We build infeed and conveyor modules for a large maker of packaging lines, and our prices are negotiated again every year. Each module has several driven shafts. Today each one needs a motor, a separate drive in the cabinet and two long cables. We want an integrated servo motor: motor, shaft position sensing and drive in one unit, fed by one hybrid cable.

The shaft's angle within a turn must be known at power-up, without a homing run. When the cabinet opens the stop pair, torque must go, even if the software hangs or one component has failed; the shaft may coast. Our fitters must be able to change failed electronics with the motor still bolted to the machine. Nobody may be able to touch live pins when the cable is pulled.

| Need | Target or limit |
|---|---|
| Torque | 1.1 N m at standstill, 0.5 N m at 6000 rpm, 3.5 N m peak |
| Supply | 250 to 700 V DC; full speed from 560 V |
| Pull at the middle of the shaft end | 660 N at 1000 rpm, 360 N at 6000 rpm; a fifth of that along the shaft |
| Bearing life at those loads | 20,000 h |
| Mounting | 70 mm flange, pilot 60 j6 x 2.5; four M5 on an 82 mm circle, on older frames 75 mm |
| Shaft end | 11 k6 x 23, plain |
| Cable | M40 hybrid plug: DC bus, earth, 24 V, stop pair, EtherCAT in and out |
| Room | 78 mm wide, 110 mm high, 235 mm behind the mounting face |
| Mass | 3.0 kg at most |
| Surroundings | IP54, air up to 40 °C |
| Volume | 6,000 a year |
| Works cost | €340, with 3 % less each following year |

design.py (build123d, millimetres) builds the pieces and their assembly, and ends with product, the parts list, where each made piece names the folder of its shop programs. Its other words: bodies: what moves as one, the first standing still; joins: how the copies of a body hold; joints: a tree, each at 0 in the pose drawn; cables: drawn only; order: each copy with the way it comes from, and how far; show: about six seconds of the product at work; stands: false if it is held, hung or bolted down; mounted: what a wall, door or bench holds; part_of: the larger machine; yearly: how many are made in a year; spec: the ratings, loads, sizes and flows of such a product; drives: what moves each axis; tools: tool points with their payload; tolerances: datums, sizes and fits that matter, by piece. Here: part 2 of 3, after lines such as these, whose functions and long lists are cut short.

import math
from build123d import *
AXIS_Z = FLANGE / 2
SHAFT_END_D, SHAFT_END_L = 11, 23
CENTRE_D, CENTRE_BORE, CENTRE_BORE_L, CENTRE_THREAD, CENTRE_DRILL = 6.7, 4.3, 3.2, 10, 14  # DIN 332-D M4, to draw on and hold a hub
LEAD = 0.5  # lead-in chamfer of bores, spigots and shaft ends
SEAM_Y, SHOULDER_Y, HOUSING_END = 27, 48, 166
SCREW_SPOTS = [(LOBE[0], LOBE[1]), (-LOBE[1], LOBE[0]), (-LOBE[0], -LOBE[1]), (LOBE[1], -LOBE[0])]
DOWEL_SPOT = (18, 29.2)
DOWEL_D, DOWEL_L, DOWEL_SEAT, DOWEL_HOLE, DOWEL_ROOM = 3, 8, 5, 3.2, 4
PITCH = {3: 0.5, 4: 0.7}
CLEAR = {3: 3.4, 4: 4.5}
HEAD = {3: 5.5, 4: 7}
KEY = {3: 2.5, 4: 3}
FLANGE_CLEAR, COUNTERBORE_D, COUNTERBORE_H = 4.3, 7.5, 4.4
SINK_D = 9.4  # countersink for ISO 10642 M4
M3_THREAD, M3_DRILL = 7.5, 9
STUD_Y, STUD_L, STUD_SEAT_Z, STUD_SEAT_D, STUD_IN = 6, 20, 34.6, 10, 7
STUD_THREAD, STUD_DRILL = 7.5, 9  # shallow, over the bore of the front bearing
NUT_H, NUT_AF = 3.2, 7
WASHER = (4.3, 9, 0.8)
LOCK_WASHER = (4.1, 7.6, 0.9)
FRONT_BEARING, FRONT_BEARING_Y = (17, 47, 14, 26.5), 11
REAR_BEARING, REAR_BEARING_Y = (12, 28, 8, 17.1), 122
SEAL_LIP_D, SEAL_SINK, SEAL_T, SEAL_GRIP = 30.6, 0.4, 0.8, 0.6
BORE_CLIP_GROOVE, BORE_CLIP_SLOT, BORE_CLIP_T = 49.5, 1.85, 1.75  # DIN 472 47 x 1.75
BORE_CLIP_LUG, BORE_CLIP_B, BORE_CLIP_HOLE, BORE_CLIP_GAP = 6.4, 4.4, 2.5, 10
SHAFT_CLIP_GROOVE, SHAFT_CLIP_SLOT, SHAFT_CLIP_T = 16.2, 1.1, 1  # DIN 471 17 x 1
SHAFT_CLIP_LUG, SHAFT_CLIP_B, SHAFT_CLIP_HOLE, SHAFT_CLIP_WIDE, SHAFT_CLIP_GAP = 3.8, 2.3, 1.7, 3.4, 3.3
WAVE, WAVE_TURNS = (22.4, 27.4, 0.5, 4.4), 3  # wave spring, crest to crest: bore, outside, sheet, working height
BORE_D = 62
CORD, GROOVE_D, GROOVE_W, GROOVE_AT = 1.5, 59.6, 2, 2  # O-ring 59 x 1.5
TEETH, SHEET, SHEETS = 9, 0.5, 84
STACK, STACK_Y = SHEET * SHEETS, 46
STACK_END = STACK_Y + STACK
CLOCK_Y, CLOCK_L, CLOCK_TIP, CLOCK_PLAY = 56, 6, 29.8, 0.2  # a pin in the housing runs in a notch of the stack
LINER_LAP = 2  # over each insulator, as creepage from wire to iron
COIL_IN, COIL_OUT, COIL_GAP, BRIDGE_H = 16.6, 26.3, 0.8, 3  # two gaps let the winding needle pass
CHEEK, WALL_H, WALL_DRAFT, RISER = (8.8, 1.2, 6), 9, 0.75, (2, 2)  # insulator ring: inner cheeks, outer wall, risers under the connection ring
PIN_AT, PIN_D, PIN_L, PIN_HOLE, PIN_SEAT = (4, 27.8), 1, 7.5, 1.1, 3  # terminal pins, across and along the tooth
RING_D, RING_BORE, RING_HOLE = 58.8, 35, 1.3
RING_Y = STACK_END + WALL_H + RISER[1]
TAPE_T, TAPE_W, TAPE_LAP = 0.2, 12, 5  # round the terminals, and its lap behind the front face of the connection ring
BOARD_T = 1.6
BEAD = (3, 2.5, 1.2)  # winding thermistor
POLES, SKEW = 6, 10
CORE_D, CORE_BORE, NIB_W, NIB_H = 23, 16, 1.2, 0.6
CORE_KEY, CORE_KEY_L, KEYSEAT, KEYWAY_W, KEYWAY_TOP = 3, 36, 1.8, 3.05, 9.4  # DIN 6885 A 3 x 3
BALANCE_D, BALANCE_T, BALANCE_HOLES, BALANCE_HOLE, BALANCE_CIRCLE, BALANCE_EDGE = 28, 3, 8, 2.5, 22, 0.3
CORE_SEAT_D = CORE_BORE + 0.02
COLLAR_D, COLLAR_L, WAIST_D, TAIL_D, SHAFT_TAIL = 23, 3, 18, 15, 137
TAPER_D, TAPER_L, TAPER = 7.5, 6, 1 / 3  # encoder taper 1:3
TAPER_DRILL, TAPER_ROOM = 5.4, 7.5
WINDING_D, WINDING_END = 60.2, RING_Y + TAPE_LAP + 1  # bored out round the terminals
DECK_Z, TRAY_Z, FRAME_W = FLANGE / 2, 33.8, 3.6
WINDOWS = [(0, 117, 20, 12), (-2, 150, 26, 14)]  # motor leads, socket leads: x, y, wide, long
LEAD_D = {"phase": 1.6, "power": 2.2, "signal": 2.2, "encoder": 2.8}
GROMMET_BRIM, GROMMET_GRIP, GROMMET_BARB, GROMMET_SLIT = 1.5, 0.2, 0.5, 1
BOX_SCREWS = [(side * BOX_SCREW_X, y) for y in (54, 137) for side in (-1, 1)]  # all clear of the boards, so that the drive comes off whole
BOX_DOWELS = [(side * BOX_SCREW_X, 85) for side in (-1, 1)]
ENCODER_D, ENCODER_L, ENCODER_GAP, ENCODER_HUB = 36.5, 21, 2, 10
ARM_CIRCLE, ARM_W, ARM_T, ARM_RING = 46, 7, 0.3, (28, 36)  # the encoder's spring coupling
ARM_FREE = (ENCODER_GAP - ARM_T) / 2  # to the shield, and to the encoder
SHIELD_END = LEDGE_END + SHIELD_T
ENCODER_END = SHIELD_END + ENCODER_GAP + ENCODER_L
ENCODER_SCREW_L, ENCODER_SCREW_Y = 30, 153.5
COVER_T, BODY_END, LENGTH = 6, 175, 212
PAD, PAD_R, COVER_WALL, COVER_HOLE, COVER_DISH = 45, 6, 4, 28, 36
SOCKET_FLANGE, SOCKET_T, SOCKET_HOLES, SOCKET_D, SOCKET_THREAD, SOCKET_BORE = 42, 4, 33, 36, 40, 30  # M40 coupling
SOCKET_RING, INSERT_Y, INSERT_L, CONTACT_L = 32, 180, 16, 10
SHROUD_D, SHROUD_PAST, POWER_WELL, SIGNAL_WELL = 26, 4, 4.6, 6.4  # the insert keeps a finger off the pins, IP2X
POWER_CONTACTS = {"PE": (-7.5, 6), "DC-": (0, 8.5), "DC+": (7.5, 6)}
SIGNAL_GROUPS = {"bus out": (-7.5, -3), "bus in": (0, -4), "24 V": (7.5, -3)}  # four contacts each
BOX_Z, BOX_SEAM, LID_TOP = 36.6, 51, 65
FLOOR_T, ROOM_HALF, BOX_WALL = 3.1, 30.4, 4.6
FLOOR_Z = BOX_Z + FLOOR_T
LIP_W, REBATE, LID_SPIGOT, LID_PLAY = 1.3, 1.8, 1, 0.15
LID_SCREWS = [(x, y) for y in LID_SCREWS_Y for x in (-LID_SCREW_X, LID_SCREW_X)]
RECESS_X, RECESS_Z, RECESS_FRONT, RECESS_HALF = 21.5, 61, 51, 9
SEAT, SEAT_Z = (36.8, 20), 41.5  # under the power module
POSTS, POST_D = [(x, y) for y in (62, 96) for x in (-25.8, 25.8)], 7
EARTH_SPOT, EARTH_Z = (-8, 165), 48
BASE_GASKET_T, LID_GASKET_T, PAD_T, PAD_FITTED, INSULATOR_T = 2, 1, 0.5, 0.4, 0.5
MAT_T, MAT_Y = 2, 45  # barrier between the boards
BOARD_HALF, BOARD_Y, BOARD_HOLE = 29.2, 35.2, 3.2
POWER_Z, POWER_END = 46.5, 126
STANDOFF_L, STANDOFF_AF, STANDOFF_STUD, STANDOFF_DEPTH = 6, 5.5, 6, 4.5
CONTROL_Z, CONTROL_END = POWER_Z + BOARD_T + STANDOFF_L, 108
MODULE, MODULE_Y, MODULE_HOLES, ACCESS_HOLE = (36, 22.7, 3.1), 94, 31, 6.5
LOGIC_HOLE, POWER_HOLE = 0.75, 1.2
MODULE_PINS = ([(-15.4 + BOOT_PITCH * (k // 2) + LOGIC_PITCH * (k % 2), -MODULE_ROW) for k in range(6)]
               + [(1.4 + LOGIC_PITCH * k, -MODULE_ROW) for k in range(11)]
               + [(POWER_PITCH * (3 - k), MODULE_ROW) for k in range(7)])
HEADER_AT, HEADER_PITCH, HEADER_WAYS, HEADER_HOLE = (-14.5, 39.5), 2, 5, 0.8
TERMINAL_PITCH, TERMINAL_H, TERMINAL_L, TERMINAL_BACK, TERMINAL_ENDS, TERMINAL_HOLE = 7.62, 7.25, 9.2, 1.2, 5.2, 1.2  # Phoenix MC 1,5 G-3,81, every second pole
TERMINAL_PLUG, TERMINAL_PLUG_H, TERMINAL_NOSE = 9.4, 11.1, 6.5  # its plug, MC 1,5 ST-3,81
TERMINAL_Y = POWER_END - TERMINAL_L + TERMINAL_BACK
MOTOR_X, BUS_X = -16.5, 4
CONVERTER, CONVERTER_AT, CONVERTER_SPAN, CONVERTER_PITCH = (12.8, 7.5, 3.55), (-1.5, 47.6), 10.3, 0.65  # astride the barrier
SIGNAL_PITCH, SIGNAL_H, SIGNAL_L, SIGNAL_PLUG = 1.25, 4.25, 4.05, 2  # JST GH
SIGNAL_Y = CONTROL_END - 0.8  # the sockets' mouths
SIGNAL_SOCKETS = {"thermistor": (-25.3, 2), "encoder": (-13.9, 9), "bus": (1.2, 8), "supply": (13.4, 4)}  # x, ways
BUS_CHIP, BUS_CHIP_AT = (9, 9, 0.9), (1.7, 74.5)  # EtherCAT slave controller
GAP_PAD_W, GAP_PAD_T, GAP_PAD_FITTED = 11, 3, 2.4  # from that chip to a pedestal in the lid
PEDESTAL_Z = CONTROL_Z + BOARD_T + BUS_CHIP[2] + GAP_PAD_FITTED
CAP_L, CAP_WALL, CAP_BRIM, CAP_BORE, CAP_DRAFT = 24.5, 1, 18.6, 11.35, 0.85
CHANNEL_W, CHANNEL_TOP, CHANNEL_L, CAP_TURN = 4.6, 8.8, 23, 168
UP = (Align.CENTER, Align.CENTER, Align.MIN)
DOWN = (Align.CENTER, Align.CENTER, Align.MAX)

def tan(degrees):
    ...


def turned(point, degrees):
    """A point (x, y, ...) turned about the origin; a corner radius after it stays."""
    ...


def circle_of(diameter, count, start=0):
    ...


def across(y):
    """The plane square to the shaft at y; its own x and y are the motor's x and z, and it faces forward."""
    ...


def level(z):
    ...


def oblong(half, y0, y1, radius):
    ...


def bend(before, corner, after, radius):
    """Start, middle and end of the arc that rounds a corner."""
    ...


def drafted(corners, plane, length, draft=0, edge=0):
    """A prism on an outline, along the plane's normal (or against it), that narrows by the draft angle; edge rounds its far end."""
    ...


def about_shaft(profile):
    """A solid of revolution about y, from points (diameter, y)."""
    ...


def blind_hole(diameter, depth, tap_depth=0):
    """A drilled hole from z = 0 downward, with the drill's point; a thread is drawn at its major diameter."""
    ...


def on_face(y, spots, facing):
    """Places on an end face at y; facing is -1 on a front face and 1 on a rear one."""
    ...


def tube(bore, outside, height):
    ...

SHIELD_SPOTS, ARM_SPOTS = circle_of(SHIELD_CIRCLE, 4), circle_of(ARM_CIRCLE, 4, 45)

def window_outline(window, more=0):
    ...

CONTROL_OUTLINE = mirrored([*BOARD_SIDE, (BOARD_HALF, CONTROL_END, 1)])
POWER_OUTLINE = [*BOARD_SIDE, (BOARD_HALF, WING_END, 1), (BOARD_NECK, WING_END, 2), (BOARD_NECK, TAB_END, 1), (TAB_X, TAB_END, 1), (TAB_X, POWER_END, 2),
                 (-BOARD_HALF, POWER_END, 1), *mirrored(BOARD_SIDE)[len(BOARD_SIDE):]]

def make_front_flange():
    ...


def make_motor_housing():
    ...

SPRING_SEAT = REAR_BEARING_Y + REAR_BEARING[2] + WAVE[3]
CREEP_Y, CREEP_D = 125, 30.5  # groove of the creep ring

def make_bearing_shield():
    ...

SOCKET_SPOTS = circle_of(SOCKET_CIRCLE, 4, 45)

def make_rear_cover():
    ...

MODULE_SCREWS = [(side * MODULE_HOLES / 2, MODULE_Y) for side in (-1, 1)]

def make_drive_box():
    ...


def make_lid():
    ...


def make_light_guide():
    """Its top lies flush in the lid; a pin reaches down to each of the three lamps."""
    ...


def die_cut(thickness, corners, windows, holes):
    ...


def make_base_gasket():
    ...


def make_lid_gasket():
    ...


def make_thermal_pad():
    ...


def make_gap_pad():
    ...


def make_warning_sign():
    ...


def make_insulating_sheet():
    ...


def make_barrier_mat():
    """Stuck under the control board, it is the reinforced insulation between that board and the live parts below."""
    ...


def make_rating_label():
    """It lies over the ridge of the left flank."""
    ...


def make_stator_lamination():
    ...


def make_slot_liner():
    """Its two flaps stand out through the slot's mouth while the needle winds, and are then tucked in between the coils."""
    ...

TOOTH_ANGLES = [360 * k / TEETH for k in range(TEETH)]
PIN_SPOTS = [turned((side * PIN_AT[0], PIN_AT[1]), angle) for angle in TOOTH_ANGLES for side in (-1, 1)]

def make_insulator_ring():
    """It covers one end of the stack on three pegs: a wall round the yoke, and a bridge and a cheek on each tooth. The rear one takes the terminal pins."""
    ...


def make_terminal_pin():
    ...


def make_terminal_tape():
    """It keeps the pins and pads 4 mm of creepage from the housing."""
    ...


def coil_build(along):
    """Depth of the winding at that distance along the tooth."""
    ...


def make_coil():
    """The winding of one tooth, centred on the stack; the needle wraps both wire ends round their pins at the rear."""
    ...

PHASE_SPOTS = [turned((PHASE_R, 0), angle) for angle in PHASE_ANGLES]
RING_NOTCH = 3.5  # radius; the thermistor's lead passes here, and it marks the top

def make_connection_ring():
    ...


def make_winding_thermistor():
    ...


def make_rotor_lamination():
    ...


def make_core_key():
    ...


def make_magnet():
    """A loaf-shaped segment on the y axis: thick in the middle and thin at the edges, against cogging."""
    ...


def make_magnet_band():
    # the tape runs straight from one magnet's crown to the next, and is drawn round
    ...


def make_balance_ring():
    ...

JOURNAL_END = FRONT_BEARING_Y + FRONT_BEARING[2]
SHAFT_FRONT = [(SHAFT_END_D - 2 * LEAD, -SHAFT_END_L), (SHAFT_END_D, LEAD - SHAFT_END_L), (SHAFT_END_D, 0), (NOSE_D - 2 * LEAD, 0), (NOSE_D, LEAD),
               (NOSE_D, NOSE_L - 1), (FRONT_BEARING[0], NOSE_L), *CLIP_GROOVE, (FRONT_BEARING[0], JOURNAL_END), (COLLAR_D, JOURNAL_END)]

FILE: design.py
SHAFT_REAR = [(COLLAR_D, JOURNAL_END + COLLAR_L), (WAIST_D, JOURNAL_END + COLLAR_L + 2), (WAIST_D, STACK_Y - BALANCE_T), (CORE_SEAT_D, STACK_Y - BALANCE_T),
              (CORE_SEAT_D, STACK_END + BALANCE_T + 1), (TAIL_D, STACK_END + BALANCE_T + 3), (TAIL_D, REAR_BEARING_Y), (REAR_BEARING[0], REAR_BEARING_Y),
              (REAR_BEARING[0], SHAFT_TAIL - LEAD), (REAR_BEARING[0] - 2 * LEAD, SHAFT_TAIL)]
TAPER_END = SHAFT_TAIL - (TAPER_D - TAPER_DRILL) / TAPER
KEY_Y, KEY_Z = STACK_Y + STACK / 2, CORE_BORE / 2 - KEYSEAT


def make_shaft():
    with BuildPart() as shaft:
        add(about_shaft([(0, CENTRE_D / 2 / tan(30) - SHAFT_END_L), (CENTRE_D, -SHAFT_END_L), *SHAFT_FRONT, *SHAFT_REAR,
                         (TAPER_D, SHAFT_TAIL), (TAPER_DRILL, TAPER_END), (0, TAPER_END)]))
        with BuildSketch(level(KEY_Z)):
            with Locations((0, KEY_Y)):
                SlotOverall(CORE_KEY_L, CORE_KEY, rotation=90)
        extrude(amount=CORE_KEY, mode=Mode.SUBTRACT)
        with Locations(*on_face(-SHAFT_END_L, [(0, 0)], -1)):
            add(blind_hole(CENTRE_BORE, CENTRE_BORE_L), mode=Mode.SUBTRACT)
            add(blind_hole(4, CENTRE_DRILL, CENTRE_THREAD), mode=Mode.SUBTRACT)
        with Locations(*on_face(SHAFT_TAIL, [(0, 0)], 1)):
            add(blind_hole(TAPER_DRILL, TAPER_ROOM), mode=Mode.SUBTRACT)
            add(blind_hole(3, TAPER_ROOM + M3_DRILL, TAPER_ROOM + M3_THREAD), mode=Mode.SUBTRACT)
    return shaft.part


def cap_room():
    depth = CAP_L - CAP_WALL
    with BuildPart(mode=Mode.PRIVATE) as room:
        Cone(CAP_BORE / 2, CAP_BORE / 2 - depth * tan(CAP_DRAFT), depth, align=UP)
        add(drafted(oblong(CHANNEL_W / 2 - CAP_WALL, 0, CHANNEL_TOP - CAP_WALL, 0.4), level(0), CHANNEL_L - CAP_WALL, CAP_DRAFT))
    return room.part


def make_shaft_cap():
    """A shipping cap with a channel for the optional key; its tapered bore is sprung open by 0.3 over the end of the shaft."""
    radius = CAP_BORE / 2 + CAP_WALL
    with BuildPart() as cap:
        Cone(radius, radius - CAP_L * tan(CAP_DRAFT), CAP_L, align=UP)
        fillet(cap.edges().group_by(Axis.Z)[-1], 0.6)
        Cone(CAP_BRIM / 2, CAP_BRIM / 2 - CAP_WALL * tan(3), CAP_WALL, align=UP)
        add(drafted(oblong(CHANNEL_W / 2, 0, CHANNEL_TOP, 1), level(0), CHANNEL_L, CAP_DRAFT))
        add(cap_room(), mode=Mode.SUBTRACT)
    return cap.part


# ---------------------------------------------------------------- boards
def terminal_pins(x, ways):
    return [(x + (k - (ways - 1) / 2) * TERMINAL_PITCH, TERMINAL_Y) for k in range(ways)]


HEADER_GRID = [((k // 2 - (HEADER_WAYS - 1) / 2) * HEADER_PITCH, (k % 2 - 0.5) * HEADER_PITCH) for k in range(2 * HEADER_WAYS)]
HEADER_PINS = [(HEADER_AT[0] + x, HEADER_AT[1] + y) for x, y in HEADER_GRID]
COMMON_HOLES = [(x, y, BOARD_HOLE) for x, y in POSTS] + [(x, y, HEADER_HOLE) for x, y in HEADER_PINS]


def make_power_board():
    holes = [(x, y, ACCESS_HOLE) for x, y in MODULE_SCREWS]
    holes += [(x, MODULE_Y + y, LOGIC_HOLE if y < 0 else POWER_HOLE) for x, y in MODULE_PINS]
    holes += [(x, y, TERMINAL_HOLE) for x, y in terminal_pins(MOTOR_X, 3) + terminal_pins(BUS_X, 2)]
    return die_cut(BOARD_T, POWER_OUTLINE, [], COMMON_HOLES + holes)


def make_control_board():
    return die_cut(BOARD_T, CONTROL_OUTLINE, [], COMMON_HOLES)


# ---------------------------------------------------------------- grommets: where each lead crosses its window, and its diameter
FRONT_ROW, REAR_ROW = WINDOWS[1][1] - 3, WINDOWS[1][1] + 2
MOTOR_WAYS = {name: (x, WINDOWS[0][1], LEAD_D["phase"]) for name, x in (("thermistor", -6), ("U", -2), ("V", 2), ("W", 6))}
SOCKET_WAYS = {"PE": (EARTH_SPOT[0], FRONT_ROW, LEAD_D["power"]), **{pole: (x, FRONT_ROW, LEAD_D["power"]) for pole, (x, _) in zip(("DC-", "DC+"), terminal_pins(BUS_X, 2))},
               "encoder": (-11.5, REAR_ROW, LEAD_D["encoder"]), **{name: (x, REAR_ROW, LEAD_D["signal"]) for name, x in (("bus out", -4.5), ("bus in", 1.5), ("24 V", 7.5))}}


def grommet(window, ways, brim, depth, draft, barb=0):
    """A plug under a brim that stands on z = 0; each lead is pushed into its hole through a slit from the nearer side."""
    with BuildPart() as plug:
        add(drafted(window_outline(window, GROMMET_BRIM), level(0), brim, 1))
        add(drafted(window_outline(window, GROMMET_GRIP), level(0), -depth, draft))
        if barb:
            add(drafted(window_outline(window, barb - depth * tan(draft)), level(-depth), -GROMMET_BRIM, 25))
        with BuildSketch():
            for x, y, diameter in ways.values():
                with Locations((x, y)):
                    Circle(diameter / 2)
                    Rectangle(GROMMET_SLIT, window[3], align=(Align.CENTER, Align.MIN if y > window[1] else Align.MAX))
        extrude(amount=brim + depth + GROMMET_BRIM, both=True, mode=Mode.SUBTRACT)
    return plug.part


def make_motor_grommet():
    """It sits in the housing's front window, and the drive box holds it down."""
    return grommet(WINDOWS[0], MOTOR_WAYS, BOX_Z - TRAY_Z + GROMMET_GRIP, 2, 3)


def make_socket_grommet():
    """It snaps into the rear window of the drive box, and comes out with only the lid off."""
    return grommet(WINDOWS[1], SOCKET_WAYS, GROMMET_BRIM, FLOOR_T, 5, GROMMET_BARB)


# ---------------------------------------------------------------- bought: electrical
def make_power_module():
    """Six 1200 V switches with their gate drivers; its cooling face is z = 0 and its pins point up."""
    reach = POWER_Z + BOARD_T + 0.8 - SEAT_Z - PAD_FITTED
    with BuildPart() as module:
        Box(*MODULE, align=UP)
        with Locations(*[(x, 0) for x, _ in MODULE_SCREWS]):
            Hole(BOARD_HOLE / 2)
        for x, y in MODULE_PINS:
            wide = 0.5 if y < 0 else 0.9
            with Locations((x, y - math.copysign(1.3, y), MODULE[2] / 2)):
                Box(wide, 3, 0.4, align=UP)
            with Locations((x, y, MODULE[2] / 2)):
                Box(wide, 0.4, reach - MODULE[2] / 2, align=UP)
    return module.part


def make_gate_supply_converter():
    """A wide chip of 36 leads."""
    wide, deep, high = CONVERTER
    with BuildPart() as chip:
        Box(wide, deep, high, align=UP)
        with GridLocations(CONVERTER_PITCH, 0, 18, 1):
            Box(0.3, CONVERTER_SPAN, 0.25, align=UP)
    return chip.part


def make_bus_controller():
    """A leadless chip of 64 pads."""
    with BuildPart() as chip:
        Box(*BUS_CHIP, align=UP)
    return chip.part


def plug_nose(wide, high, long):
    """What a plug puts into its socket: a keyed block that ends at y = 0."""
    with BuildPart(mode=Mode.PRIVATE) as nose:
        with Locations((0, -long / 2, high / 2)):
            Box(wide, long, 0.65 * high)
        with Locations((wide / 4, -long / 2, 0.85 * high)):
            Box(0.15 * high, long, 0.12 * high)
    return nose.part


def terminal_socket(ways):
    """A side-entry power socket; its mouth is at y = 0 and faces +y."""
    wide = (ways - 1) * TERMINAL_PITCH + TERMINAL_ENDS
    with BuildPart() as socket:
        with Locations((0, -TERMINAL_L / 2, 0)):
            Box(wide, TERMINAL_L, TERMINAL_H, align=UP)
        add(plug_nose(wide - 2, TERMINAL_H, TERMINAL_NOSE), mode=Mode.SUBTRACT)
        with Locations(*[(x, TERMINAL_BACK - TERMINAL_L, 0) for x, _ in terminal_pins(0, ways)]):
            Box(0.8, 0.8, BOARD_T + 1.8, align=DOWN)
    return socket.part


def terminal_plug(ways):
    wide = (ways - 1) * TERMINAL_PITCH + TERMINAL_ENDS
    with BuildPart() as plug:
        add(plug_nose(wide - 2, TERMINAL_H, TERMINAL_NOSE))
        with Locations((0, TERMINAL_PLUG / 2, 0)):
            Box(wide - 0.6, TERMINAL_PLUG, TERMINAL_PLUG_H, align=UP)
        with Locations(*on_face(TERMINAL_PLUG, [(x, TERMINAL_H / 2) for x, _ in terminal_pins(0, ways)], 1),
                       *[(x, TERMINAL_PLUG / 2, TERMINAL_PLUG_H) for x, _ in terminal_pins(0, ways)]):  # wire entries and clamp screws
            Cylinder(1.4, 1, align=DOWN, mode=Mode.SUBTRACT)
    return plug.part


def signal_socket(ways):
    """A side-entry signal socket; its mouth is at y = 0 and faces +y."""
    with BuildPart() as socket:
        with Locations((0, -SIGNAL_L / 2, 0)):
            Box(ways * SIGNAL_PITCH + 3.25, SIGNAL_L, SIGNAL_H, align=UP)
        add(plug_nose((ways + 1) * SIGNAL_PITCH, SIGNAL_H, 3), mode=Mode.SUBTRACT)
    return socket.part


def signal_plug(ways):
    with BuildPart() as plug:
        add(plug_nose((ways + 1) * SIGNAL_PITCH, SIGNAL_H, 3))
        with Locations((0, SIGNAL_PLUG / 2, 0.2)):
            Box((ways + 1) * SIGNAL_PITCH + 0.6, SIGNAL_PLUG, SIGNAL_H - 0.2, align=UP)
    return plug.part


def make_motor_socket():
    return terminal_socket(3)


def make_motor_plug():
    return terminal_plug(3)


def make_dc_socket():
    return terminal_socket(2)


def make_dc_plug():
    return terminal_plug(2)


def make_data_socket():
    return signal_socket(8)


def make_data_plug():
    return signal_plug(8)


def make_encoder_socket():
    return signal_socket(9)


def make_encoder_plug():
    return signal_plug(9)


def make_supply_socket():
    return signal_socket(4)


def make_supply_plug():
    return signal_plug(4)


def make_thermistor_socket():
    return signal_socket(2)


def make_thermistor_plug():
    return signal_plug(2)


def make_board_header():
    with BuildPart() as header:
        Box(HEADER_WAYS * HEADER_PITCH, 2 * HEADER_PITCH, 1.5, align=UP)
        with Locations(*[(x, y, -BOARD_T - 0.8) for x, y in HEADER_GRID]):
            Box(0.5, 0.5, BOARD_T + 0.8 + 5, align=UP)
    return header.part


def make_board_socket():
    """It hangs under the control board, whose underside is z = 0."""
    with BuildPart() as socket:
        Box(HEADER_WAYS * HEADER_PITCH, 2 * HEADER_PITCH, 4.3, align=DOWN)
        with Locations(*[(x, y, -0.5) for x, y in HEADER_GRID]):
            Box(0.7, 0.7, 4, align=DOWN, mode=Mode.SUBTRACT)
        with Locations(*HEADER_GRID):
            Box(0.5, 0.25, BOARD_T + 0.8, align=UP)
    return socket.part


def make_encoder_body():
    """A ring spring takes the torque and gives along the shaft: it stands on two feet, and carries the body on two pads a quarter turn from them."""
    front, spring = SHIELD_END + ENCODER_GAP, SHIELD_END + ARM_FREE
    bore, outside = ARM_RING
    with BuildPart() as body:
        add(about_shaft([(ENCODER_HUB + 0.1, front), (ENCODER_D, front), (ENCODER_D, ENCODER_END - 1), (ENCODER_D - 2, ENCODER_END), (ENCODER_HUB + 0.1, ENCODER_END)]))
        with Locations(*on_face(front, circle_of((bore + outside) / 2, 2, 135), -1)):
            Cylinder((outside - bore) / 5, ARM_FREE, align=UP)
        with BuildSketch(across(spring)):
            SlotCenterToCenter(ARM_CIRCLE, ARM_W, rotation=45)
            Circle(outside / 2)
            Circle(bore / 2, mode=Mode.SUBTRACT)
        extrude(amount=-ARM_T)
        with Locations(*on_face(SHIELD_END, ARM_SPOTS[::2], 1)):
            Cylinder(ARM_W / 2, ARM_FREE, align=UP)
            Cylinder(CLEAR[3] / 2, ARM_FREE + ARM_T, align=UP, mode=Mode.SUBTRACT)
    return body.part


def make_encoder_shaft():
    tip = SHAFT_TAIL - TAPER_L
    with BuildPart() as shaft:
        add(about_shaft([(CLEAR[3], tip), (TAPER_D - TAPER_L * TAPER, tip), (TAPER_D + TAPER, SHAFT_TAIL + 1), (ENCODER_HUB, SHAFT_TAIL + 1),
                         (ENCODER_HUB, ENCODER_END - 2), (HEAD[3] + 1, ENCODER_END - 2), (HEAD[3] + 1, ENCODER_SCREW_Y), (CLEAR[3], ENCODER_SCREW_Y)]))
    return shaft.part


CONTACTS = [(*at, 2) for at in POWER_CONTACTS.values()] + [(x + dx, z + dz, 0.8) for x, z in SIGNAL_GROUPS.values() for dx, dz in circle_of(3.6, 4, 45)]


def make_hybrid_socket_shell():
    neck = BODY_END + SOCKET_T
    with BuildPart() as shell:
        add(drafted(oblong(SOCKET_FLANGE / 2, -SOCKET_FLANGE / 2, SOCKET_FLANGE / 2, 4), across(BODY_END), -SOCKET_T))
        add(about_shaft([(0, neck), (SOCKET_D, neck), (SOCKET_D, LENGTH - 18), (SOCKET_THREAD, LENGTH - 16), (SOCKET_THREAD, LENGTH - 7), (SOCKET_D, LENGTH - 5),
                         (SOCKET_D, LENGTH - LEAD), (SOCKET_D - 2 * LEAD, LENGTH), (0, LENGTH)]))
        add(about_shaft([(0, BODY_END), (COVER_HOLE, BODY_END), (COVER_HOLE, INSERT_Y), (SOCKET_BORE, INSERT_Y), (SOCKET_BORE, LENGTH), (0, LENGTH)]), mode=Mode.SUBTRACT)
        with Locations(*on_face(BODY_END, [(0, 0)], 1)):
            add(tube(SOCKET_RING - 0.5, SOCKET_RING + 2 * CORD + 0.5, 0.8 * CORD), mode=Mode.SUBTRACT)
        with Locations(*on_face(BODY_END, SOCKET_SPOTS, 1)):
            Cylinder(CLEAR[3] / 2, SOCKET_T, align=UP, mode=Mode.SUBTRACT)
        with Locations(*on_face(LENGTH, [(0, SOCKET_BORE / 2)], 1)):  # keyway
            Box(3, 3, LENGTH - INSERT_Y - INSERT_L, align=DOWN, mode=Mode.SUBTRACT)
    return shell.part


def make_hybrid_socket_insert():
    with BuildPart() as insert:
        with BuildSketch(across(INSERT_Y)):
            Circle(SOCKET_BORE / 2)
            for x, z, diameter in CONTACTS:
                with Locations((x, z)):
                    Circle(diameter / 2, mode=Mode.SUBTRACT)
        extrude(amount=-INSERT_L)
        with BuildSketch(across(INSERT_Y + INSERT_L)):  # a well round each pin or group of pins
            Circle(SHROUD_D / 2)
            for spots, well in ((POWER_CONTACTS, POWER_WELL), (SIGNAL_GROUPS, SIGNAL_WELL)):
                with Locations(*spots.values()):
                    Circle(well / 2, mode=Mode.SUBTRACT)
        extrude(amount=-CONTACT_L - SHROUD_PAST)
    return insert.part


def contact(diameter):
    with BuildPart() as pin:
        Cylinder(diameter / 2, INSERT_L + CONTACT_L, align=UP)
        chamfer(pin.edges().group_by(Axis.Z)[-1], diameter / 4)
    return pin.part


def make_power_contact():
    return contact(2)


def make_signal_contact():
    return contact(0.8)


RING_TERMINAL = (4.3, 8, 0.75, 3.3, 11)  # hole, outside, sheet, barrel, length from the screw


def make_earth_terminal():
    hole, outside, sheet, barrel, length = RING_TERMINAL
    with BuildPart() as terminal:
        with BuildSketch():
            Circle(outside / 2)
            Rectangle(length - 4, 0.85 * barrel, align=(Align.MIN, Align.CENTER))
            Circle(hole / 2, mode=Mode.SUBTRACT)
        extrude(amount=sheet)
        with BuildSketch(Plane.YZ.offset(length)):
            with Locations((0, barrel / 2)):
                Circle(barrel / 2)
                Circle(barrel / 2 - sheet, mode=Mode.SUBTRACT)
        extrude(amount=-4.8)
    return terminal.part


# ---------------------------------------------------------------- bought: bearings, rings and fasteners
def inner_ring(bearing):
    bore, _, width, shoulder = bearing
    with BuildPart() as ring:
        add(tube(bore, shoulder, width))
        chamfer(ring.edges().filter_by(GeomType.CIRCLE).group_by(SortBy.RADIUS)[0], 0.5)
    return ring.part


def outer_ring(bearing):
    # the outer ring with its cage, balls and shields, as one
    _, outside, width, shoulder = bearing
    with BuildPart() as ring:
        add(tube(shoulder + 0.1, outside, width))
        chamfer(ring.edges().filter_by(GeomType.CIRCLE).group_by(SortBy.RADIUS)[-1], 0.5)
        for z in (0, width - SEAL_SINK):
            with Locations((0, 0, z)):
                Cylinder(0.41 * outside, SEAL_SINK, align=UP, mode=Mode.SUBTRACT)
    return ring.part


def make_front_inner_ring():
    return inner_ring(FRONT_BEARING)


def make_front_outer_ring():
    with BuildPart() as ring:
        add(outer_ring(FRONT_BEARING))
        for z in (SEAL_SINK, FRONT_BEARING[2] - SEAL_SINK - SEAL_T):
            with Locations((0, 0, z)):
                Cylinder(SEAL_LIP_D / 2, SEAL_T, align=UP, mode=Mode.SUBTRACT)
    return ring.part


def make_front_bearing_seal():
    return tube(FRONT_BEARING[3] + 0.1, SEAL_LIP_D + SEAL_GRIP, SEAL_T)


def make_rear_inner_ring():
    return inner_ring(REAR_BEARING)


def make_rear_outer_ring():
    return outer_ring(REAR_BEARING)


def make_bore_circlip():
    """Drawn sprung into its groove, with the gap at -y."""
    outer = BORE_CLIP_GROOVE / 2
    reach, aside = outer - BORE_CLIP_LUG + BORE_CLIP_HOLE, BORE_CLIP_GAP / 2 + BORE_CLIP_HOLE
    turn = math.asin(aside / reach)
    with BuildPart() as ring:
        with BuildSketch() as flat:
            Circle(outer + BORE_CLIP_B)
            with Locations((0, -0.2 * BORE_CLIP_B)):
                Circle(outer - 0.8 * BORE_CLIP_B, mode=Mode.SUBTRACT)
            with Locations(Rot(0, 0, math.degrees(turn)) * Pos(-BORE_CLIP_GAP / 4, -outer)):
                Rectangle(2 * BORE_CLIP_HOLE + BORE_CLIP_GAP / 2, 2 * BORE_CLIP_LUG)
            mirror(about=Plane.YZ)
            Circle(outer, mode=Mode.INTERSECT)
            Rectangle(BORE_CLIP_GAP, 2 * outer, align=(Align.CENTER, Align.MAX), mode=Mode.SUBTRACT)
            fillet(flat.vertices(), 0.2 * BORE_CLIP_B)
            with Locations(*[(side * aside, -reach * math.cos(turn)) for side in (-1, 1)]):
                Circle(BORE_CLIP_HOLE / 2, mode=Mode.SUBTRACT)
        extrude(amount=BORE_CLIP_T)
    return ring.part


def make_shaft_circlip():
    """Drawn sprung into its groove, with the gap at -y."""
    inner, aside = SHAFT_CLIP_GROOVE / 2, (SHAFT_CLIP_GAP + SHAFT_CLIP_WIDE) / 2
    with BuildPart() as ring:
        with BuildSketch() as flat:
            with Locations((0, 0.2 * SHAFT_CLIP_B)):
                Circle(inner + 0.8 * SHAFT_CLIP_B)
            with Locations((-aside, -0.6 * inner), (aside, -0.6 * inner)):
                Rectangle(SHAFT_CLIP_WIDE, inner + SHAFT_CLIP_LUG, align=(Align.CENTER, Align.MAX))
            Circle(inner + SHAFT_CLIP_LUG, mode=Mode.INTERSECT)
            Circle(inner, mode=Mode.SUBTRACT)
            Rectangle(SHAFT_CLIP_GAP, inner + 2 * SHAFT_CLIP_LUG, align=(Align.CENTER, Align.MAX), mode=Mode.SUBTRACT)
            fillet(flat.vertices(), 0.15 * SHAFT_CLIP_B)
            down = math.sqrt((inner + SHAFT_CLIP_LUG - SHAFT_CLIP_HOLE) ** 2 - aside**2)
            with Locations((-aside, -down), (aside, -down)):
                Circle(SHAFT_CLIP_HOLE / 2, mode=Mode.SUBTRACT)
        extrude(amount=SHAFT_CLIP_T)
    return ring.part


def make_wave_spring():
    # one coiled strip, drawn as closed turns
    bore, outside, sheet, high = WAVE
    step = (high - sheet / 2) / WAVE_TURNS
    wave = (step - sheet / 2) / 2
    with BuildPart() as spring:
        for turn in range(WAVE_TURNS):
            rims = [Edge.make_spline([(*turned((d / 2, 0), a), step * turn + wave + wave * (-1) ** turn * math.cos(math.radians(3 * a))) for a in range(0, 360, 10)], periodic=True)
                    for d in (bore, outside)]
            extrude(Face.make_surface_from_curves(*rims), amount=sheet, dir=(0, 0, 1))
    return spring.part


def o_ring(bore):
    with BuildPart() as ring:
        Torus((bore + CORD) / 2, CORD / 2)
    return ring.part


def make_spigot_o_ring():
    return o_ring((GROOVE_D + BORE_D) / 2 - CORD)


def make_creep_ring():
    """It keeps the floating outer ring from creeping round in its aluminium seat."""
    return o_ring((REAR_BEARING[1] + CREEP_D) / 2 - CORD)


def make_socket_o_ring():
    return o_ring(SOCKET_RING)


def shank(size, length):
    with BuildPart(mode=Mode.PRIVATE) as rod:
        Cylinder(size / 2, length, align=DOWN)
        chamfer(rod.edges().group_by(Axis.Z)[0], 0.12 * size)
    return rod.part


def cap_screw(size, length):
    """ISO 4762."""
    with BuildPart() as screw:
        Cylinder(HEAD[size] / 2, size, align=UP)
        chamfer(screw.edges().group_by(Axis.Z)[-1], 0.1 * size)
        add(shank(size, length))
        with BuildSketch(level(size)):
            RegularPolygon(KEY[size] / 2, 6, major_radius=False)
        extrude(amount=-0.55 * size, mode=Mode.SUBTRACT)
    return screw.part


def make_flange_screw():
    return cap_screw(4, 30)


def make_shield_screw():
    return cap_screw(4, 12)


BUTTON = (7.6, 0.35, 3.1, 2.2)  # ISO 7380 M4: head, its rim, its flat, its height


def make_box_screw():
    """Its low head stays 4.5 clear of the power board."""
    head, rim, flat, high = BUTTON
    with BuildPart() as screw:
        with BuildSketch(Plane.XZ) as section:
            with BuildLine():
                Polyline((flat / 2, high), (0, high), (0, 0), (head / 2, 0), (head / 2, rim))
                RadiusArc((head / 2, rim), (flat / 2, high), -0.55 * head)
            make_face()
        revolve(section.sketch, axis=Axis.Z)
        add(shank(4, 12))
        with BuildSketch(level(high)):
            RegularPolygon(2.5 / 2, 6, major_radius=False)
        extrude(amount=-1.3, mode=Mode.SUBTRACT)
    return screw.part


def make_earth_screw():
    return cap_screw(4, 8)


def make_encoder_screw():
    return cap_screw(3, ENCODER_SCREW_L)


def make_screw_m3x12():
    return cap_screw(3, 12)


def make_screw_m3x8():
    return cap_screw(3, 8)


def make_screw_m3x6():
    return cap_screw(3, 6)


def make_board_screw():
    return cap_screw(3, 5)


LID_SCREW_L, LID_SCREW_HEAD = 18, 8.96


def make_lid_screw():
    """ISO 10642."""
    with BuildPart() as screw:
        add(shank(4, LID_SCREW_L))
        Cone(4 / 2, LID_SCREW_HEAD / 2, (LID_SCREW_HEAD - 4) / 2, align=DOWN)
        with BuildSketch():
            RegularPolygon(2.5 / 2, 6, major_radius=False)
        extrude(amount=-1.8, mode=Mode.SUBTRACT)
    return screw.part


def make_earth_stud():
    with BuildPart() as stud:
        add(shank(4, STUD_L))
        chamfer(stud.edges().group_by(Axis.Z)[-1], 0.4)
    return stud.part


def hexagon(flats, height):
    with BuildPart(mode=Mode.PRIVATE) as bar:
        Cylinder(0.58 * flats, height, align=UP)
        chamfer(bar.edges().filter_by(GeomType.CIRCLE), 0.07 * flats)
        with BuildSketch():
            RegularPolygon(flats / 2, 6, major_radius=False)
        extrude(amount=height, mode=Mode.INTERSECT)
    return bar.part


def make_earth_nut():
    with BuildPart() as nut:
        add(hexagon(NUT_AF, NUT_H))
        Hole(4 / 2)
    return nut.part


def make_earth_washer():
    return tube(*WASHER)


def make_lock_washer():
    bore, outside, thick = LOCK_WASHER
    with BuildPart() as washer:
        add(tube(bore, outside, thick))
        with Locations(Location((outside / 2, 0, thick / 2), (30, 0, 0))):
            Box(outside / 2, 0.3, 4 * thick, mode=Mode.SUBTRACT)
    return washer.part


def make_standoff():
    with BuildPart() as standoff:
        add(hexagon(STANDOFF_AF, STANDOFF_L))
        with Locations((0, 0, STANDOFF_L)):
            Cylinder(3 / 2, STANDOFF_DEPTH, align=DOWN, mode=Mode.SUBTRACT)
        add(shank(3, STANDOFF_STUD))
    return standoff.part


def dowel_pin(length):
    """ISO 2338."""
    with BuildPart() as pin:
        Cylinder(DOWEL_D / 2, length, align=UP)
        chamfer(pin.edges().filter_by(GeomType.CIRCLE), 0.3)
    return pin.part


def make_dowel():
    return dowel_pin(DOWEL_L)


def make_stator_pin():
    return dowel_pin(CLOCK_L)


# ---------------------------------------------------------------- assembly
MOTOR = Pos(0, 0, AXIS_Z)


def upright(x, y, z, turn=0):
    return MOTOR * Pos(x, y, z) * Rot(0, 0, turn)


def forward(y, x=0, z=0, turn=0):
    """Stands a piece at y with its own z toward the shaft end and its own y up."""
    return MOTOR * Pos(x, y, z) * Rot(90, 0, 0) * Rot(0, 0, turn)


def rearward(y, x=0, z=0, turn=0):
    """Stands a piece at y with its own z toward the rear and its own y up."""
    return forward(y, x, z, turn) * Rot(0, 180, 0)


POWER_TOP, CONTROL_TOP = POWER_Z + BOARD_T, CONTROL_Z + BOARD_T
STUD_STACK = [STUD_SEAT_Z + sum((WASHER[2], NUT_H, WASHER[2], LOCK_WASHER[2])[:k]) for k in range(5)]
BEAD_AT = (COIL_IN + COIL_OUT) / 2
BEAD_Y = STACK_END + BRIDGE_H + coil_build(BEAD_AT)
BEAD_TILT = 180 / TEETH

if __name__ == "__main__":
    stator_lamination, rotor_lamination = make_stator_lamination(), make_rotor_lamination()
    liner, insulator, coil, magnet, balance_ring = make_slot_liner(), make_insulator_ring(), make_coil(), make_magnet(), make_balance_ring()
    flange_screw, shield_screw, box_screw, board_screw = make_flange_screw(), make_shield_screw(), make_box_screw(), make_board_screw()
    m3x12, m3x8, m3x6 = make_screw_m3x12(), make_screw_m3x8(), make_screw_m3x6()
    lid_screw, standoff, dowel, spigot_ring, seal = make_lid_screw(), make_standoff(), make_dowel(), make_spigot_o_ring(), make_front_bearing_seal()
    nut, washer, lock_washer = make_earth_nut(), make_earth_washer(), make_lock_washer()
    power_contact, signal_contact, terminal_pin = make_power_contact(), make_signal_contact(), make_terminal_pin()

    edge = {name: upright(x, SIGNAL_Y, CONTROL_TOP) for name, (x, _) in SIGNAL_SOCKETS.items()}
    assembly = Compound(children=[
        MOTOR * make_motor_housing(),  # Motor housing-1
        MOTOR * make_front_flange(),  # Front flange-1
        MOTOR * make_bearing_shield(),  # Bearing shield-1
        MOTOR * make_rear_cover(),  # Rear cover-1
        MOTOR * make_drive_box(),  # Drive box-1
        MOTOR * make_lid(),  # Lid-1
        MOTOR * make_light_guide(),  # Light guide-1
        MOTOR * make_rating_label(),  # Rating label-1
        upright(0, 0, LID_TOP) * make_warning_sign(),  # Warning sign-1
        upright(0, 0, (DECK_Z + BOX_Z - BASE_GASKET_T) / 2) * make_base_gasket(),  # Base gasket-1
        upright(0, 0, BOX_SEAM - (REBATE + LID_SPIGOT + LID_GASKET_T) / 2) * make_lid_gasket(),  # Lid gasket-1
        *[forward(STACK_Y + SHEET * (k + 1)) * stator_lamination for k in range(SHEETS)],  # Stator lamination
        *[forward(STACK_END + LINER_LAP, turn=a + 180 / TEETH) * liner for a in TOOTH_ANGLES],  # Slot liner
        forward(STACK_Y) * insulator,  # Insulator ring-1
        rearward(STACK_END, turn=TOOTH_ANGLES[2]) * insulator,  # Insulator ring-2
        *[rearward(STACK_END + WALL_H - PIN_SEAT, x, z) * terminal_pin for x, z in PIN_SPOTS],  # Terminal pin
        *[forward(STACK_Y + STACK / 2, turn=a) * coil for a in TOOTH_ANGLES],  # Coil
        rearward(BEAD_Y, z=BEAD_AT) * Rot(BEAD_TILT, 0, 0) * make_winding_thermistor(),  # Winding thermistor-1
        rearward(RING_Y) * make_connection_ring(),  # Connection ring-1
        forward(RING_Y + TAPE_LAP) * make_terminal_tape(),  # Terminal tape-1
        upright(0, CLOCK_Y, CLOCK_TIP) * make_stator_pin(),  # Stator pin-1
        MOTOR * make_shaft(),  # Shaft-1
        upright(0, KEY_Y, KEY_Z) * make_core_key(),  # Core key-1
        *[forward(STACK_Y + SHEET * (k + 1), turn=SKEW / 2) * rotor_lamination for k in range(SHEETS // 2)],  # Rotor lamination
        *[rearward(STACK_Y + SHEET * k, turn=-SKEW / 2) * rotor_lamination for k in range(SHEETS // 2, SHEETS)],  # Rotor lamination
        *[forward(STACK_Y + STACK / 2 * (row + 1) - 0.05, turn=SKEW * (0.5 - row) + 360 * k / POLES) * magnet for row in (0, 1) for k in range(POLES)],  # Magnet
        forward(STACK_END) * make_magnet_band(),  # Magnet band-1
        *[forward(y) * balance_ring for y in (STACK_Y, STACK_END + BALANCE_T)],  # Balance ring
        forward(0, turn=CAP_TURN) * make_shaft_cap(),  # Shaft cap-1
        forward(JOURNAL_END) * make_front_inner_ring(),  # Front bearing inner ring-1
        forward(JOURNAL_END) * make_front_outer_ring(),  # Front bearing outer ring-1
        *[forward(y) * seal for y in (FRONT_BEARING_Y + SEAL_SINK + SEAL_T, JOURNAL_END - SEAL_SINK)],  # Front bearing seal
        rearward(REAR_BEARING_Y) * make_rear_inner_ring(),  # Rear bearing inner ring-1
        rearward(REAR_BEARING_Y) * make_rear_outer_ring(),  # Rear bearing outer ring-1
        forward(FRONT_BEARING_Y, turn=185) * make_bore_circlip(),  # Bore circlip-1
        forward(FRONT_BEARING_Y, turn=80) * make_shaft_circlip(),  # Shaft circlip-1
        forward(SPRING_SEAT) * make_wave_spring(),  # Wave spring-1
        forward(CREEP_Y + GROOVE_W / 2) * make_creep_ring(),  # Creep ring-1
        *[forward(y) * spigot_ring for y in (SEAM_Y + GROOVE_AT + GROOVE_W / 2, HOUSING_END - GROOVE_AT - GROOVE_W / 2)],  # Spigot O-ring
        MOTOR * make_encoder_body(),  # Encoder body-1
        MOTOR * make_encoder_shaft(),  # Encoder shaft-1
        rearward(ENCODER_SCREW_Y) * make_encoder_screw(),  # Encoder screw, thread lock-1
        MOTOR * make_hybrid_socket_shell(),  # Hybrid socket shell-1
        MOTOR * make_hybrid_socket_insert(),  # Hybrid socket insert-1
        *[rearward(INSERT_Y, x, z) * power_contact for x, z, d in CONTACTS if d > 1],  # Power contact
        *[rearward(INSERT_Y, x, z) * signal_contact for x, z, d in CONTACTS if d < 1],  # Signal contact
        forward(BODY_END + 0.4 * CORD) * make_socket_o_ring(),  # Socket O-ring-1
        upright(0, 0, TRAY_Z) * make_motor_grommet(),  # Motor grommet-1
        upright(0, 0, FLOOR_Z) * make_socket_grommet(),  # Socket grommet-1
        upright(0, 0, CONTROL_Z - MAT_T) * make_barrier_mat(),  # Barrier mat-1
        upright(0, 0, FLOOR_Z) * make_insulating_sheet(),  # Insulating sheet-1
        upright(0, 0, SEAT_Z + (PAD_FITTED - PAD_T) / 2) * make_thermal_pad(),  # Thermal pad-1
        upright(0, MODULE_Y, SEAT_Z + PAD_FITTED) * make_power_module(),  # Power module-1
        upright(*CONVERTER_AT, POWER_TOP) * make_gate_supply_converter(),  # Gate supply converter-1
        upright(0, 0, POWER_Z) * make_power_board(),  # Power board-1
        upright(0, 0, CONTROL_Z) * make_control_board(),  # Control board-1
        upright(*HEADER_AT, POWER_TOP) * make_board_header(),  # Board header-1
        upright(*HEADER_AT, CONTROL_Z) * make_board_socket(),  # Board socket-1
        upright(MOTOR_X, POWER_END, POWER_TOP) * make_motor_socket(),  # Motor socket-1
        upright(MOTOR_X, POWER_END, POWER_TOP) * make_motor_plug(),  # Motor plug-1
        upright(BUS_X, POWER_END, POWER_TOP) * make_dc_socket(),  # DC socket-1
        upright(BUS_X, POWER_END, POWER_TOP) * make_dc_plug(),  # DC plug-1
        upright(*BUS_CHIP_AT, CONTROL_TOP) * make_bus_controller(),  # Bus controller-1
        upright(0, 0, PEDESTAL_Z - (GAP_PAD_FITTED + GAP_PAD_T) / 2) * make_gap_pad(),  # Gap pad-1
        edge["encoder"] * make_encoder_socket(),  # Encoder socket-1
        edge["encoder"] * make_encoder_plug(),  # Encoder plug-1
        edge["bus"] * make_data_socket(),  # Data socket-1
        edge["bus"] * make_data_plug(),  # Data plug-1
        edge["supply"] * make_supply_socket(),  # Supply socket-1
        edge["supply"] * make_supply_plug(),  # Supply plug-1
        edge["thermistor"] * make_thermistor_socket(),  # Thermistor socket-1
        edge["thermistor"] * make_thermistor_plug(),  # Thermistor plug-1
        upright(*EARTH_SPOT, EARTH_Z, -90) * make_earth_terminal(),  # Earth terminal-1
        upright(*EARTH_SPOT, EARTH_Z + RING_TERMINAL[2] + LOCK_WASHER[2]) * make_earth_screw(),  # Earth screw-1
        upright(0, STUD_Y, STUD_SEAT_Z - STUD_IN + STUD_L) * make_earth_stud(),  # Earth stud-1
        *[upright(0, STUD_Y, STUD_STACK[k]) * washer for k in (0, 2)],  # Earth washer
        *[upright(0, STUD_Y, STUD_STACK[k], 15) * nut for k in (1, 4)],  # Earth nut
        upright(0, STUD_Y, STUD_STACK[3], 90) * lock_washer,  # Lock washer-1
        upright(*EARTH_SPOT, EARTH_Z + RING_TERMINAL[2]) * lock_washer,  # Lock washer-2
        *[forward(COUNTERBORE_H, x, z) * flange_screw for x, z in SCREW_SPOTS],  # Flange screw
        *[rearward(SHIELD_END, x, z) * shield_screw for x, z in SHIELD_SPOTS],  # Shield screw, thread lock
        *[upright(x, y, FLOOR_Z) * box_screw for x, y in BOX_SCREWS],  # Box screw, thread lock
        *[rearward(HOUSING_END + COVER_T, x, z) * m3x12 for x, z in SCREW_SPOTS],  # Cover screw, thread lock
        *[rearward(BODY_END + SOCKET_T, x, z) * m3x8 for x, z in SOCKET_SPOTS],  # Socket screw, thread lock
        *[rearward(SHIELD_END + ARM_FREE + ARM_T, x, z) * m3x6 for x, z in ARM_SPOTS[::2]],  # Arm screw, thread lock
        *[upright(x, y, SEAT_Z + PAD_FITTED + MODULE[2]) * m3x8 for x, y in MODULE_SCREWS],  # Module screw, thread lock
        *[upright(x, y, POWER_TOP) * standoff for x, y in POSTS],  # Standoff, thread lock
        *[upright(x, y, CONTROL_TOP) * board_screw for x, y in POSTS],  # Board screw, thread lock
        *[upright(x, y, RECESS_Z - (SINK_D - LID_SCREW_HEAD) / 2) * lid_screw for x, y in LID_SCREWS],  # Lid screw
        forward(SEAM_Y + DOWEL_SEAT, *DOWEL_SPOT) * dowel,  # Dowel-1
        rearward(HOUSING_END - DOWEL_SEAT, *DOWEL_SPOT) * dowel,  # Dowel-2
        *[upright(x, y, DECK_Z - DOWEL_L / 2) * dowel for x, y in BOX_DOWELS],  # Dowel
    ])


# ---------------------------------------------------------------- product
def made(folder, material, finish, **more):
    return {"folder": folder, "material": material, "finish": finish, **more}


def bought(name, material, finish, grams, **more):
    return {"bought": name, "material": material, "finish": finish, "grams": grams, **more}


def copies(name, count, first=1):
    return [f"{name}-{k}" for k in range(first, first + count)]


def put(names, way=None, travel=None, **more):
    step = {"put": [names] if isinstance(names, str) else names, **more}
    return {**step, "from": way, "travel": travel} if way else step


FRONT, REAR, ABOVE, BELOW = [0, -1, 0], [0, 1, 0], [0, 0, 1], [0, 0, -1]
STATOR_STACK, ROTOR_STACK = copies("Stator lamination", SHEETS), copies("Rotor lamination", SHEETS)
LINERS, COILS, MAGNETS = copies("Slot liner", TEETH), copies("Coil", TEETH), copies("Magnet", 2 * POLES)
HALF_STACKS, PINS = (ROTOR_STACK[:SHEETS // 2], ROTOR_STACK[SHEETS // 2:]), copies("Terminal pin", 2 * TEETH)
SOCKET_PARTS = ["Hybrid socket shell-1", "Hybrid socket insert-1", *copies("Power contact", 3), *copies("Signal contact", 12)]
SIGNAL_PAIRS = [("Encoder socket-1", "Encoder plug-1"), ("Data socket-1", "Data plug-1"), ("Supply socket-1", "Supply plug-1"), ("Thermistor socket-1", "Thermistor plug-1")]
POWER_PAIRS = [("Motor socket-1", "Motor plug-1"), ("DC socket-1", "DC plug-1")]
ENCODER = "optical absolute encoder, single turn, 128 sine/cosine periods, 36.5 mm, taper shaft 1:3, spring coupling for 0.5 mm each way, 7 to 12 V 60 mA"
HYBRID = "hybrid panel socket M40, 850 V DC 20 A, 2 + PE, 4 signal contacts, 2 screened Ethernet inserts, IP65, finger-safe pins IP2X"


def lead(diameter, colour, *corners):
    """A cable along straight runs in the motor's frame, with a bend of 3.2 diameters at each corner."""
    way = [Vector(corners[0]), *[p for run in zip(corners, corners[1:], corners[2:]) for p in bend(*run, 3.2 * diameter)], Vector(corners[-1])]
    points = [["frame", [round(p.X, 2), round(p.Y, 2), round(p.Z + AXIS_Z, 2)]] for p in way]
    points[0].append(list((way[1] - way[0]).normalized()))
    points[-1].append(list((way[-1] - way[-2]).normalized()))
    return {"d": diameter, "finish": colour + " rubber", "through": points}


PLUG_Y, PLUG_Z = POWER_END + TERMINAL_PLUG - 1, POWER_TOP + TERMINAL_H / 2
UNDER_BOARD, UNDER_LID, OVER_ENCODER, BEHIND_ENCODER = 42, 60.8, 23, 166  # lanes of the leads
SIGNAL_LANES = {"bus out": -4, "bus in": 4, "24 V": 10.5}  # x at which each signal lead passes beside the power leads


def rising(name, z):
    """A point at that height on the line of a lead's hole in the rear grommet."""
    return (*SOCKET_WAYS[name][:2], z)


def from_socket(name):
    """From the back of the hybrid socket, over the encoder, to the foot of the rear window."""
    x, z = {**POWER_CONTACTS, **SIGNAL_GROUPS}[name]
    hole_x, hole_y, _ = SOCKET_WAYS[name]
    low, high = SIGNAL_LANES.get(name, x), SIGNAL_LANES.get(name, hole_x)
    return [(x, INSERT_Y, z), (low, BEHIND_ENCODER, z), (high, BEHIND_ENCODER, OVER_ENCODER), (high, hole_y, OVER_ENCODER)]


def to_controller(name, socket, aside=0):
    """From the rear window, along under the lid, into a plug of the control board."""
    x, z = SIGNAL_SOCKETS[socket][0] + aside, CONTROL_TOP + SIGNAL_H / 2
    return [rising(name, UNDER_LID), (x, CONTROL_END + 12, UNDER_LID), (x, CONTROL_END + 5, z), (x, SIGNAL_Y + SIGNAL_PLUG, z)]


def from_winding(name, x, z, under):
    """From behind the stator, up through the front grommet and along under the power board."""
    lane, window, _ = MOTOR_WAYS[name]
    return [(x, WINDING_END, z), (lane, window, OVER_ENCODER + 2), (lane, window, UNDER_BOARD), (under, POWER_END + 4, UNDER_BOARD), (under, PLUG_Y + 6, UNDER_BOARD)]


NOTCH_SPOT = turned((0, RING_D / 2 - RING_NOTCH / 2), 180 / TEETH)
THERMISTOR_X, EARTH_LEAD_Z = SIGNAL_SOCKETS["thermistor"][0], EARTH_Z + RING_TERMINAL[3] / 2
SENSOR_CORE = LEAD_D["phase"] / 2  # the thermistor's two cores share one hole of the grommet
THERMISTOR_WAY = [(0, BEAD_Y + BEAD[2], BEAD_AT), (NOTCH_SPOT[0], RING_Y - 2, NOTCH_SPOT[1]), *from_winding("thermistor", *NOTCH_SPOT, -19)[:-1],
                  (-19, PLUG_Y + 9, UNDER_BOARD), (MOTOR_X, PLUG_Y + 9, UNDER_LID), (MOTOR_X, POWER_END + 4, UNDER_LID),
                  (THERMISTOR_X, CONTROL_END + 8, CONTROL_TOP + SIGNAL_H / 2), (THERMISTOR_X, SIGNAL_Y + SIGNAL_PLUG, CONTROL_TOP + SIGNAL_H / 2)]


# Rails and their loads; every lead is insulated for 1000 V and 150 C:
#   DC bus, 250 to 700 V, 5 A at peak: hybrid socket -> red and black leads, 1 mm2 -> DC plug, 8 A -> 5 A fuse, 840 V clamp and Y capacitors on the power board.
#   24 V 0.2 A from the cabinet: hybrid socket -> grey four-core lead -> supply plug -> 1 A fuse on the control board, which makes 12 V and 3.3 V.
#   15 V 50 mA and 3.3 V 40 mA for gate drivers and current loop: 12 V -> board header -> isolated converter on the power board.
#   Motor, 5.7 A rms at peak: power module, 1200 V 10 A -> motor plug, 8 A -> three leads, 0.5 mm2 -> connection ring -> terminal pins -> coils.
#   Encoder, 11.3 V 60 mA: screened eight-core lead -> encoder plug, whose ninth pin earths the screen -> amplifiers and RS-485 on the control board.
#   Winding thermistor: sleeved twin lead -> thermistor plug -> analogue input of the control board.
#   EtherCAT, in and out: two green quads, their screens on the socket's shell -> data plug -> transformers and slave controller on the control board.
#   Stop: the cabinet's stop button opens the enable pair in the grey lead. On the power board one optocoupler then takes the 15 V from the gate drivers
#     and a second one blocks them; the processor only watches both.
#   Earth: green lead, 1 mm2 -> ring terminal on its own screw in the box; the castings meet on bare, machined faces, and both boards on a rear post.
#   There is no brake and no fan.
# The socket's leads are drawn up into the box as the rear cover closes, so that no slack stays by the encoder. Their spare length is not drawn
CABLES = [
    *[lead(LEAD_D["power"], colour, *from_socket(pole), rising(pole, PLUG_Z), (SOCKET_WAYS[pole][0], PLUG_Y, PLUG_Z)) for pole, colour in (("DC+", "red"), ("DC-", "black"))],
    lead(LEAD_D["power"], "green", *from_socket("PE"), rising("PE", EARTH_LEAD_Z), (EARTH_SPOT[0], EARTH_SPOT[1] - RING_TERMINAL[4] + 0.5, EARTH_LEAD_Z)),
    *[lead(LEAD_D["signal"], colour, *from_socket(name), rising(name, TRAY_Z), *to_controller(name, socket, aside))
      for name, colour, socket, aside in (("bus out", "#2f8f4e", "bus", -2.5), ("bus in", "#2f8f4e", "bus", 2.5), ("24 V", "grey", "supply", 0))],
    lead(LEAD_D["encoder"], "black", rising("encoder", math.sqrt((ENCODER_D / 2) ** 2 - SOCKET_WAYS["encoder"][0] ** 2)), *to_controller("encoder", "encoder")),
    *[lead(LEAD_D["phase"], colour, (x, RING_Y + BOARD_T, z), *from_winding(phase, x, z, under), (pin, PLUG_Y + 6, PLUG_Z), (pin, PLUG_Y, PLUG_Z))
      for phase, colour, (x, z), under, (pin, _) in zip("UVW", ("brown", "black", "grey"), PHASE_SPOTS, (-16, -12, -8), terminal_pins(MOTOR_X, 3))],
    *[lead(SENSOR_CORE, "white", *[(x + side * SENSOR_CORE / 2, y, z) for x, y, z in THERMISTOR_WAY]) for side in (-1, 1)],
]

product = {
    "name": "Integrated servo motor, 70 mm flange",
    "yearly": 6000,
    "pieces": {
        "Motor housing": made("motor_housing", "aluminium A380", "black paint"),
        "Front flange": made("front_flange", "aluminium A356", "aluminium", threads=[
            {"male": False, "d": 4, "pitch": PITCH[4], "from": [0, STUD_Y, STUD_SEAT_Z], "to": [0, STUD_Y, STUD_SEAT_Z - STUD_THREAD]}]),
        "Bearing shield": made("bearing_shield", "aluminium A380", "aluminium"),
        "Rear cover": made("rear_cover", "aluminium A380", "black paint"),
        "Drive box": made("drive_box", "aluminium A380", "black paint"),
        "Lid": made("lid", "aluminium A380", "#3c3c39 paint"),
        "Light guide": made("light_guide", "PC", "clear"),
        "Rating label": made("rating_label", "PET", "white plastic"),
        "Warning sign": made("warning_sign", "PET", "#f2c200 plastic"),
        "Base gasket": made("base_gasket", "silicone", "black rubber"),
        "Lid gasket": made("lid_gasket", "silicone", "black rubber"),
        "Stator lamination": made("stator_lamination", "electrical steel M400-50A", "steel"),
        "Slot liner": made("slot_liner", "PET", "white plastic"),  # class F polyester film with aramid faces
        "Insulator ring": made("insulator_ring", "PBT-GF30 V0", "#e6dfc8 plastic"),
        "Connection ring": made("connection_ring", "FR4", "green plastic"),
        "Shaft": made("shaft", "steel C45", "steel"),
        "Rotor lamination": made("rotor_lamination", "electrical steel M400-50A", "steel"),
        "Balance ring": made("balance_ring", "aluminium 7075-T6", "aluminium"),
        "Shaft cap": made("shaft_cap", "LDPE", "#dccb28 plastic", flexible=True),
        "Insulating sheet": made("insulating_sheet", "PC V0", "#d8d8d0 plastic"),
        "Thermal pad": made("thermal_pad", "silicone", "#8aa6c0 plastic"),  # filled with ceramic, to carry heat
        "Gap pad": made("gap_pad", "silicone", "#8aa6c0 rubber"),  # soft, and filled likewise
        "Barrier mat": made("barrier_mat", "silicone", "#b9b9b4 rubber"),
        "Motor grommet": made("motor_grommet", "silicone", "#b5472f rubber"),
        "Socket grommet": made("socket_grommet", "silicone", "#b5472f rubber"),
        "Power board": made("power_board", "FR4", "green plastic"),
        "Control board": made("control_board", "FR4", "green plastic"),
        "Coil": bought("enamelled copper winding wire 0.425 mm, grade 2, class H, 128 turns", "copper", "copper", 19.4),
        "Terminal pin": bought("tinned brass bobbin pin 1 x 7.5", "brass", "tin", 0.05),
        "Terminal tape": bought("self-adhesive polyimide insulating tape, 12 mm wide, three turns", "polyimide", "#c98a1e plastic", 0.6, flexible=True),
        "Winding thermistor": bought("winding thermistor NTC 10k, 200 C, with leads, sleeved for 4 kV", "glass", "black plastic", 0.03),
        "Magnet": bought("sintered NdFeB segment magnet N45UH, 11.3 x 20.9 x 2.8, nickel plated", "NdFeB", "nickel", 4),
        "Magnet band": bought("glass-fibre banding tape 0.2 mm, epoxy impregnated", "glass fibre and epoxy", "#c9b46a plastic", 1.4),
        "Core key": bought("parallel key DIN 6885 A 3 x 3 x 36", "steel C45", "steel", 2.5),
        "Front bearing inner ring": {"bought": "BEARING 6303", "finish": "dark steel"},
        "Front bearing outer ring": {"bought": "BEARING 6303", "finish": "dark steel"},
        "Front bearing seal": bought("contact seal, as supplied in the 17 x 47 x 14 ball bearing", "rubber NBR", "black rubber", 0.2),
        "Rear bearing inner ring": {"bought": "BEARING 6001"},
        "Rear bearing outer ring": {"bought": "BEARING 6001"},
        "Bore circlip": bought("bore circlip DIN 472 47 x 1.75, groove 49.5 x 1.85", "spring steel", "blackened spring steel", 6, flexible=True),
        "Shaft circlip": bought("shaft circlip DIN 471 17 x 1, groove 16.2 x 1.1", "spring steel", "blackened spring steel", 0.8, flexible=True),
        "Wave spring": bought("crest-to-crest wave spring for a 28 bore, 27.4 x 22.4 x 0.5, free height 6.5, 80 N at 4.4", "spring steel", "bright steel", 2.3, flexible=True),
        "Spigot O-ring": {"bought": "ORING 59x1.5", "material": "rubber FKM"},
        "Creep ring": {"bought": "ORING 28x1.5", "material": "rubber FKM"},
        "Socket O-ring": {"bought": "ORING 32x1.5", "material": "rubber FKM"},
        "Encoder body": bought(ENCODER, "aluminium", "#2b4f86 plastic", 55),
        "Encoder shaft": bought(ENCODER, "stainless steel", "steel", 13),
        "Hybrid socket shell": bought(HYBRID, "zinc", "nickel", 110),
        "Hybrid socket insert": bought(HYBRID, "PA6-GF30 V0", "#e07a1f plastic", 22),
        "Power contact": bought(HYBRID, "brass", "gold", 0.7),
        "Signal contact": bought(HYBRID, "brass", "gold", 0.1),
        "Power module": bought("intelligent power module, three-phase IGBT bridge with gate drivers, 1200 V 10 A, DIP 36 x 23", "epoxy", "black plastic", 7),
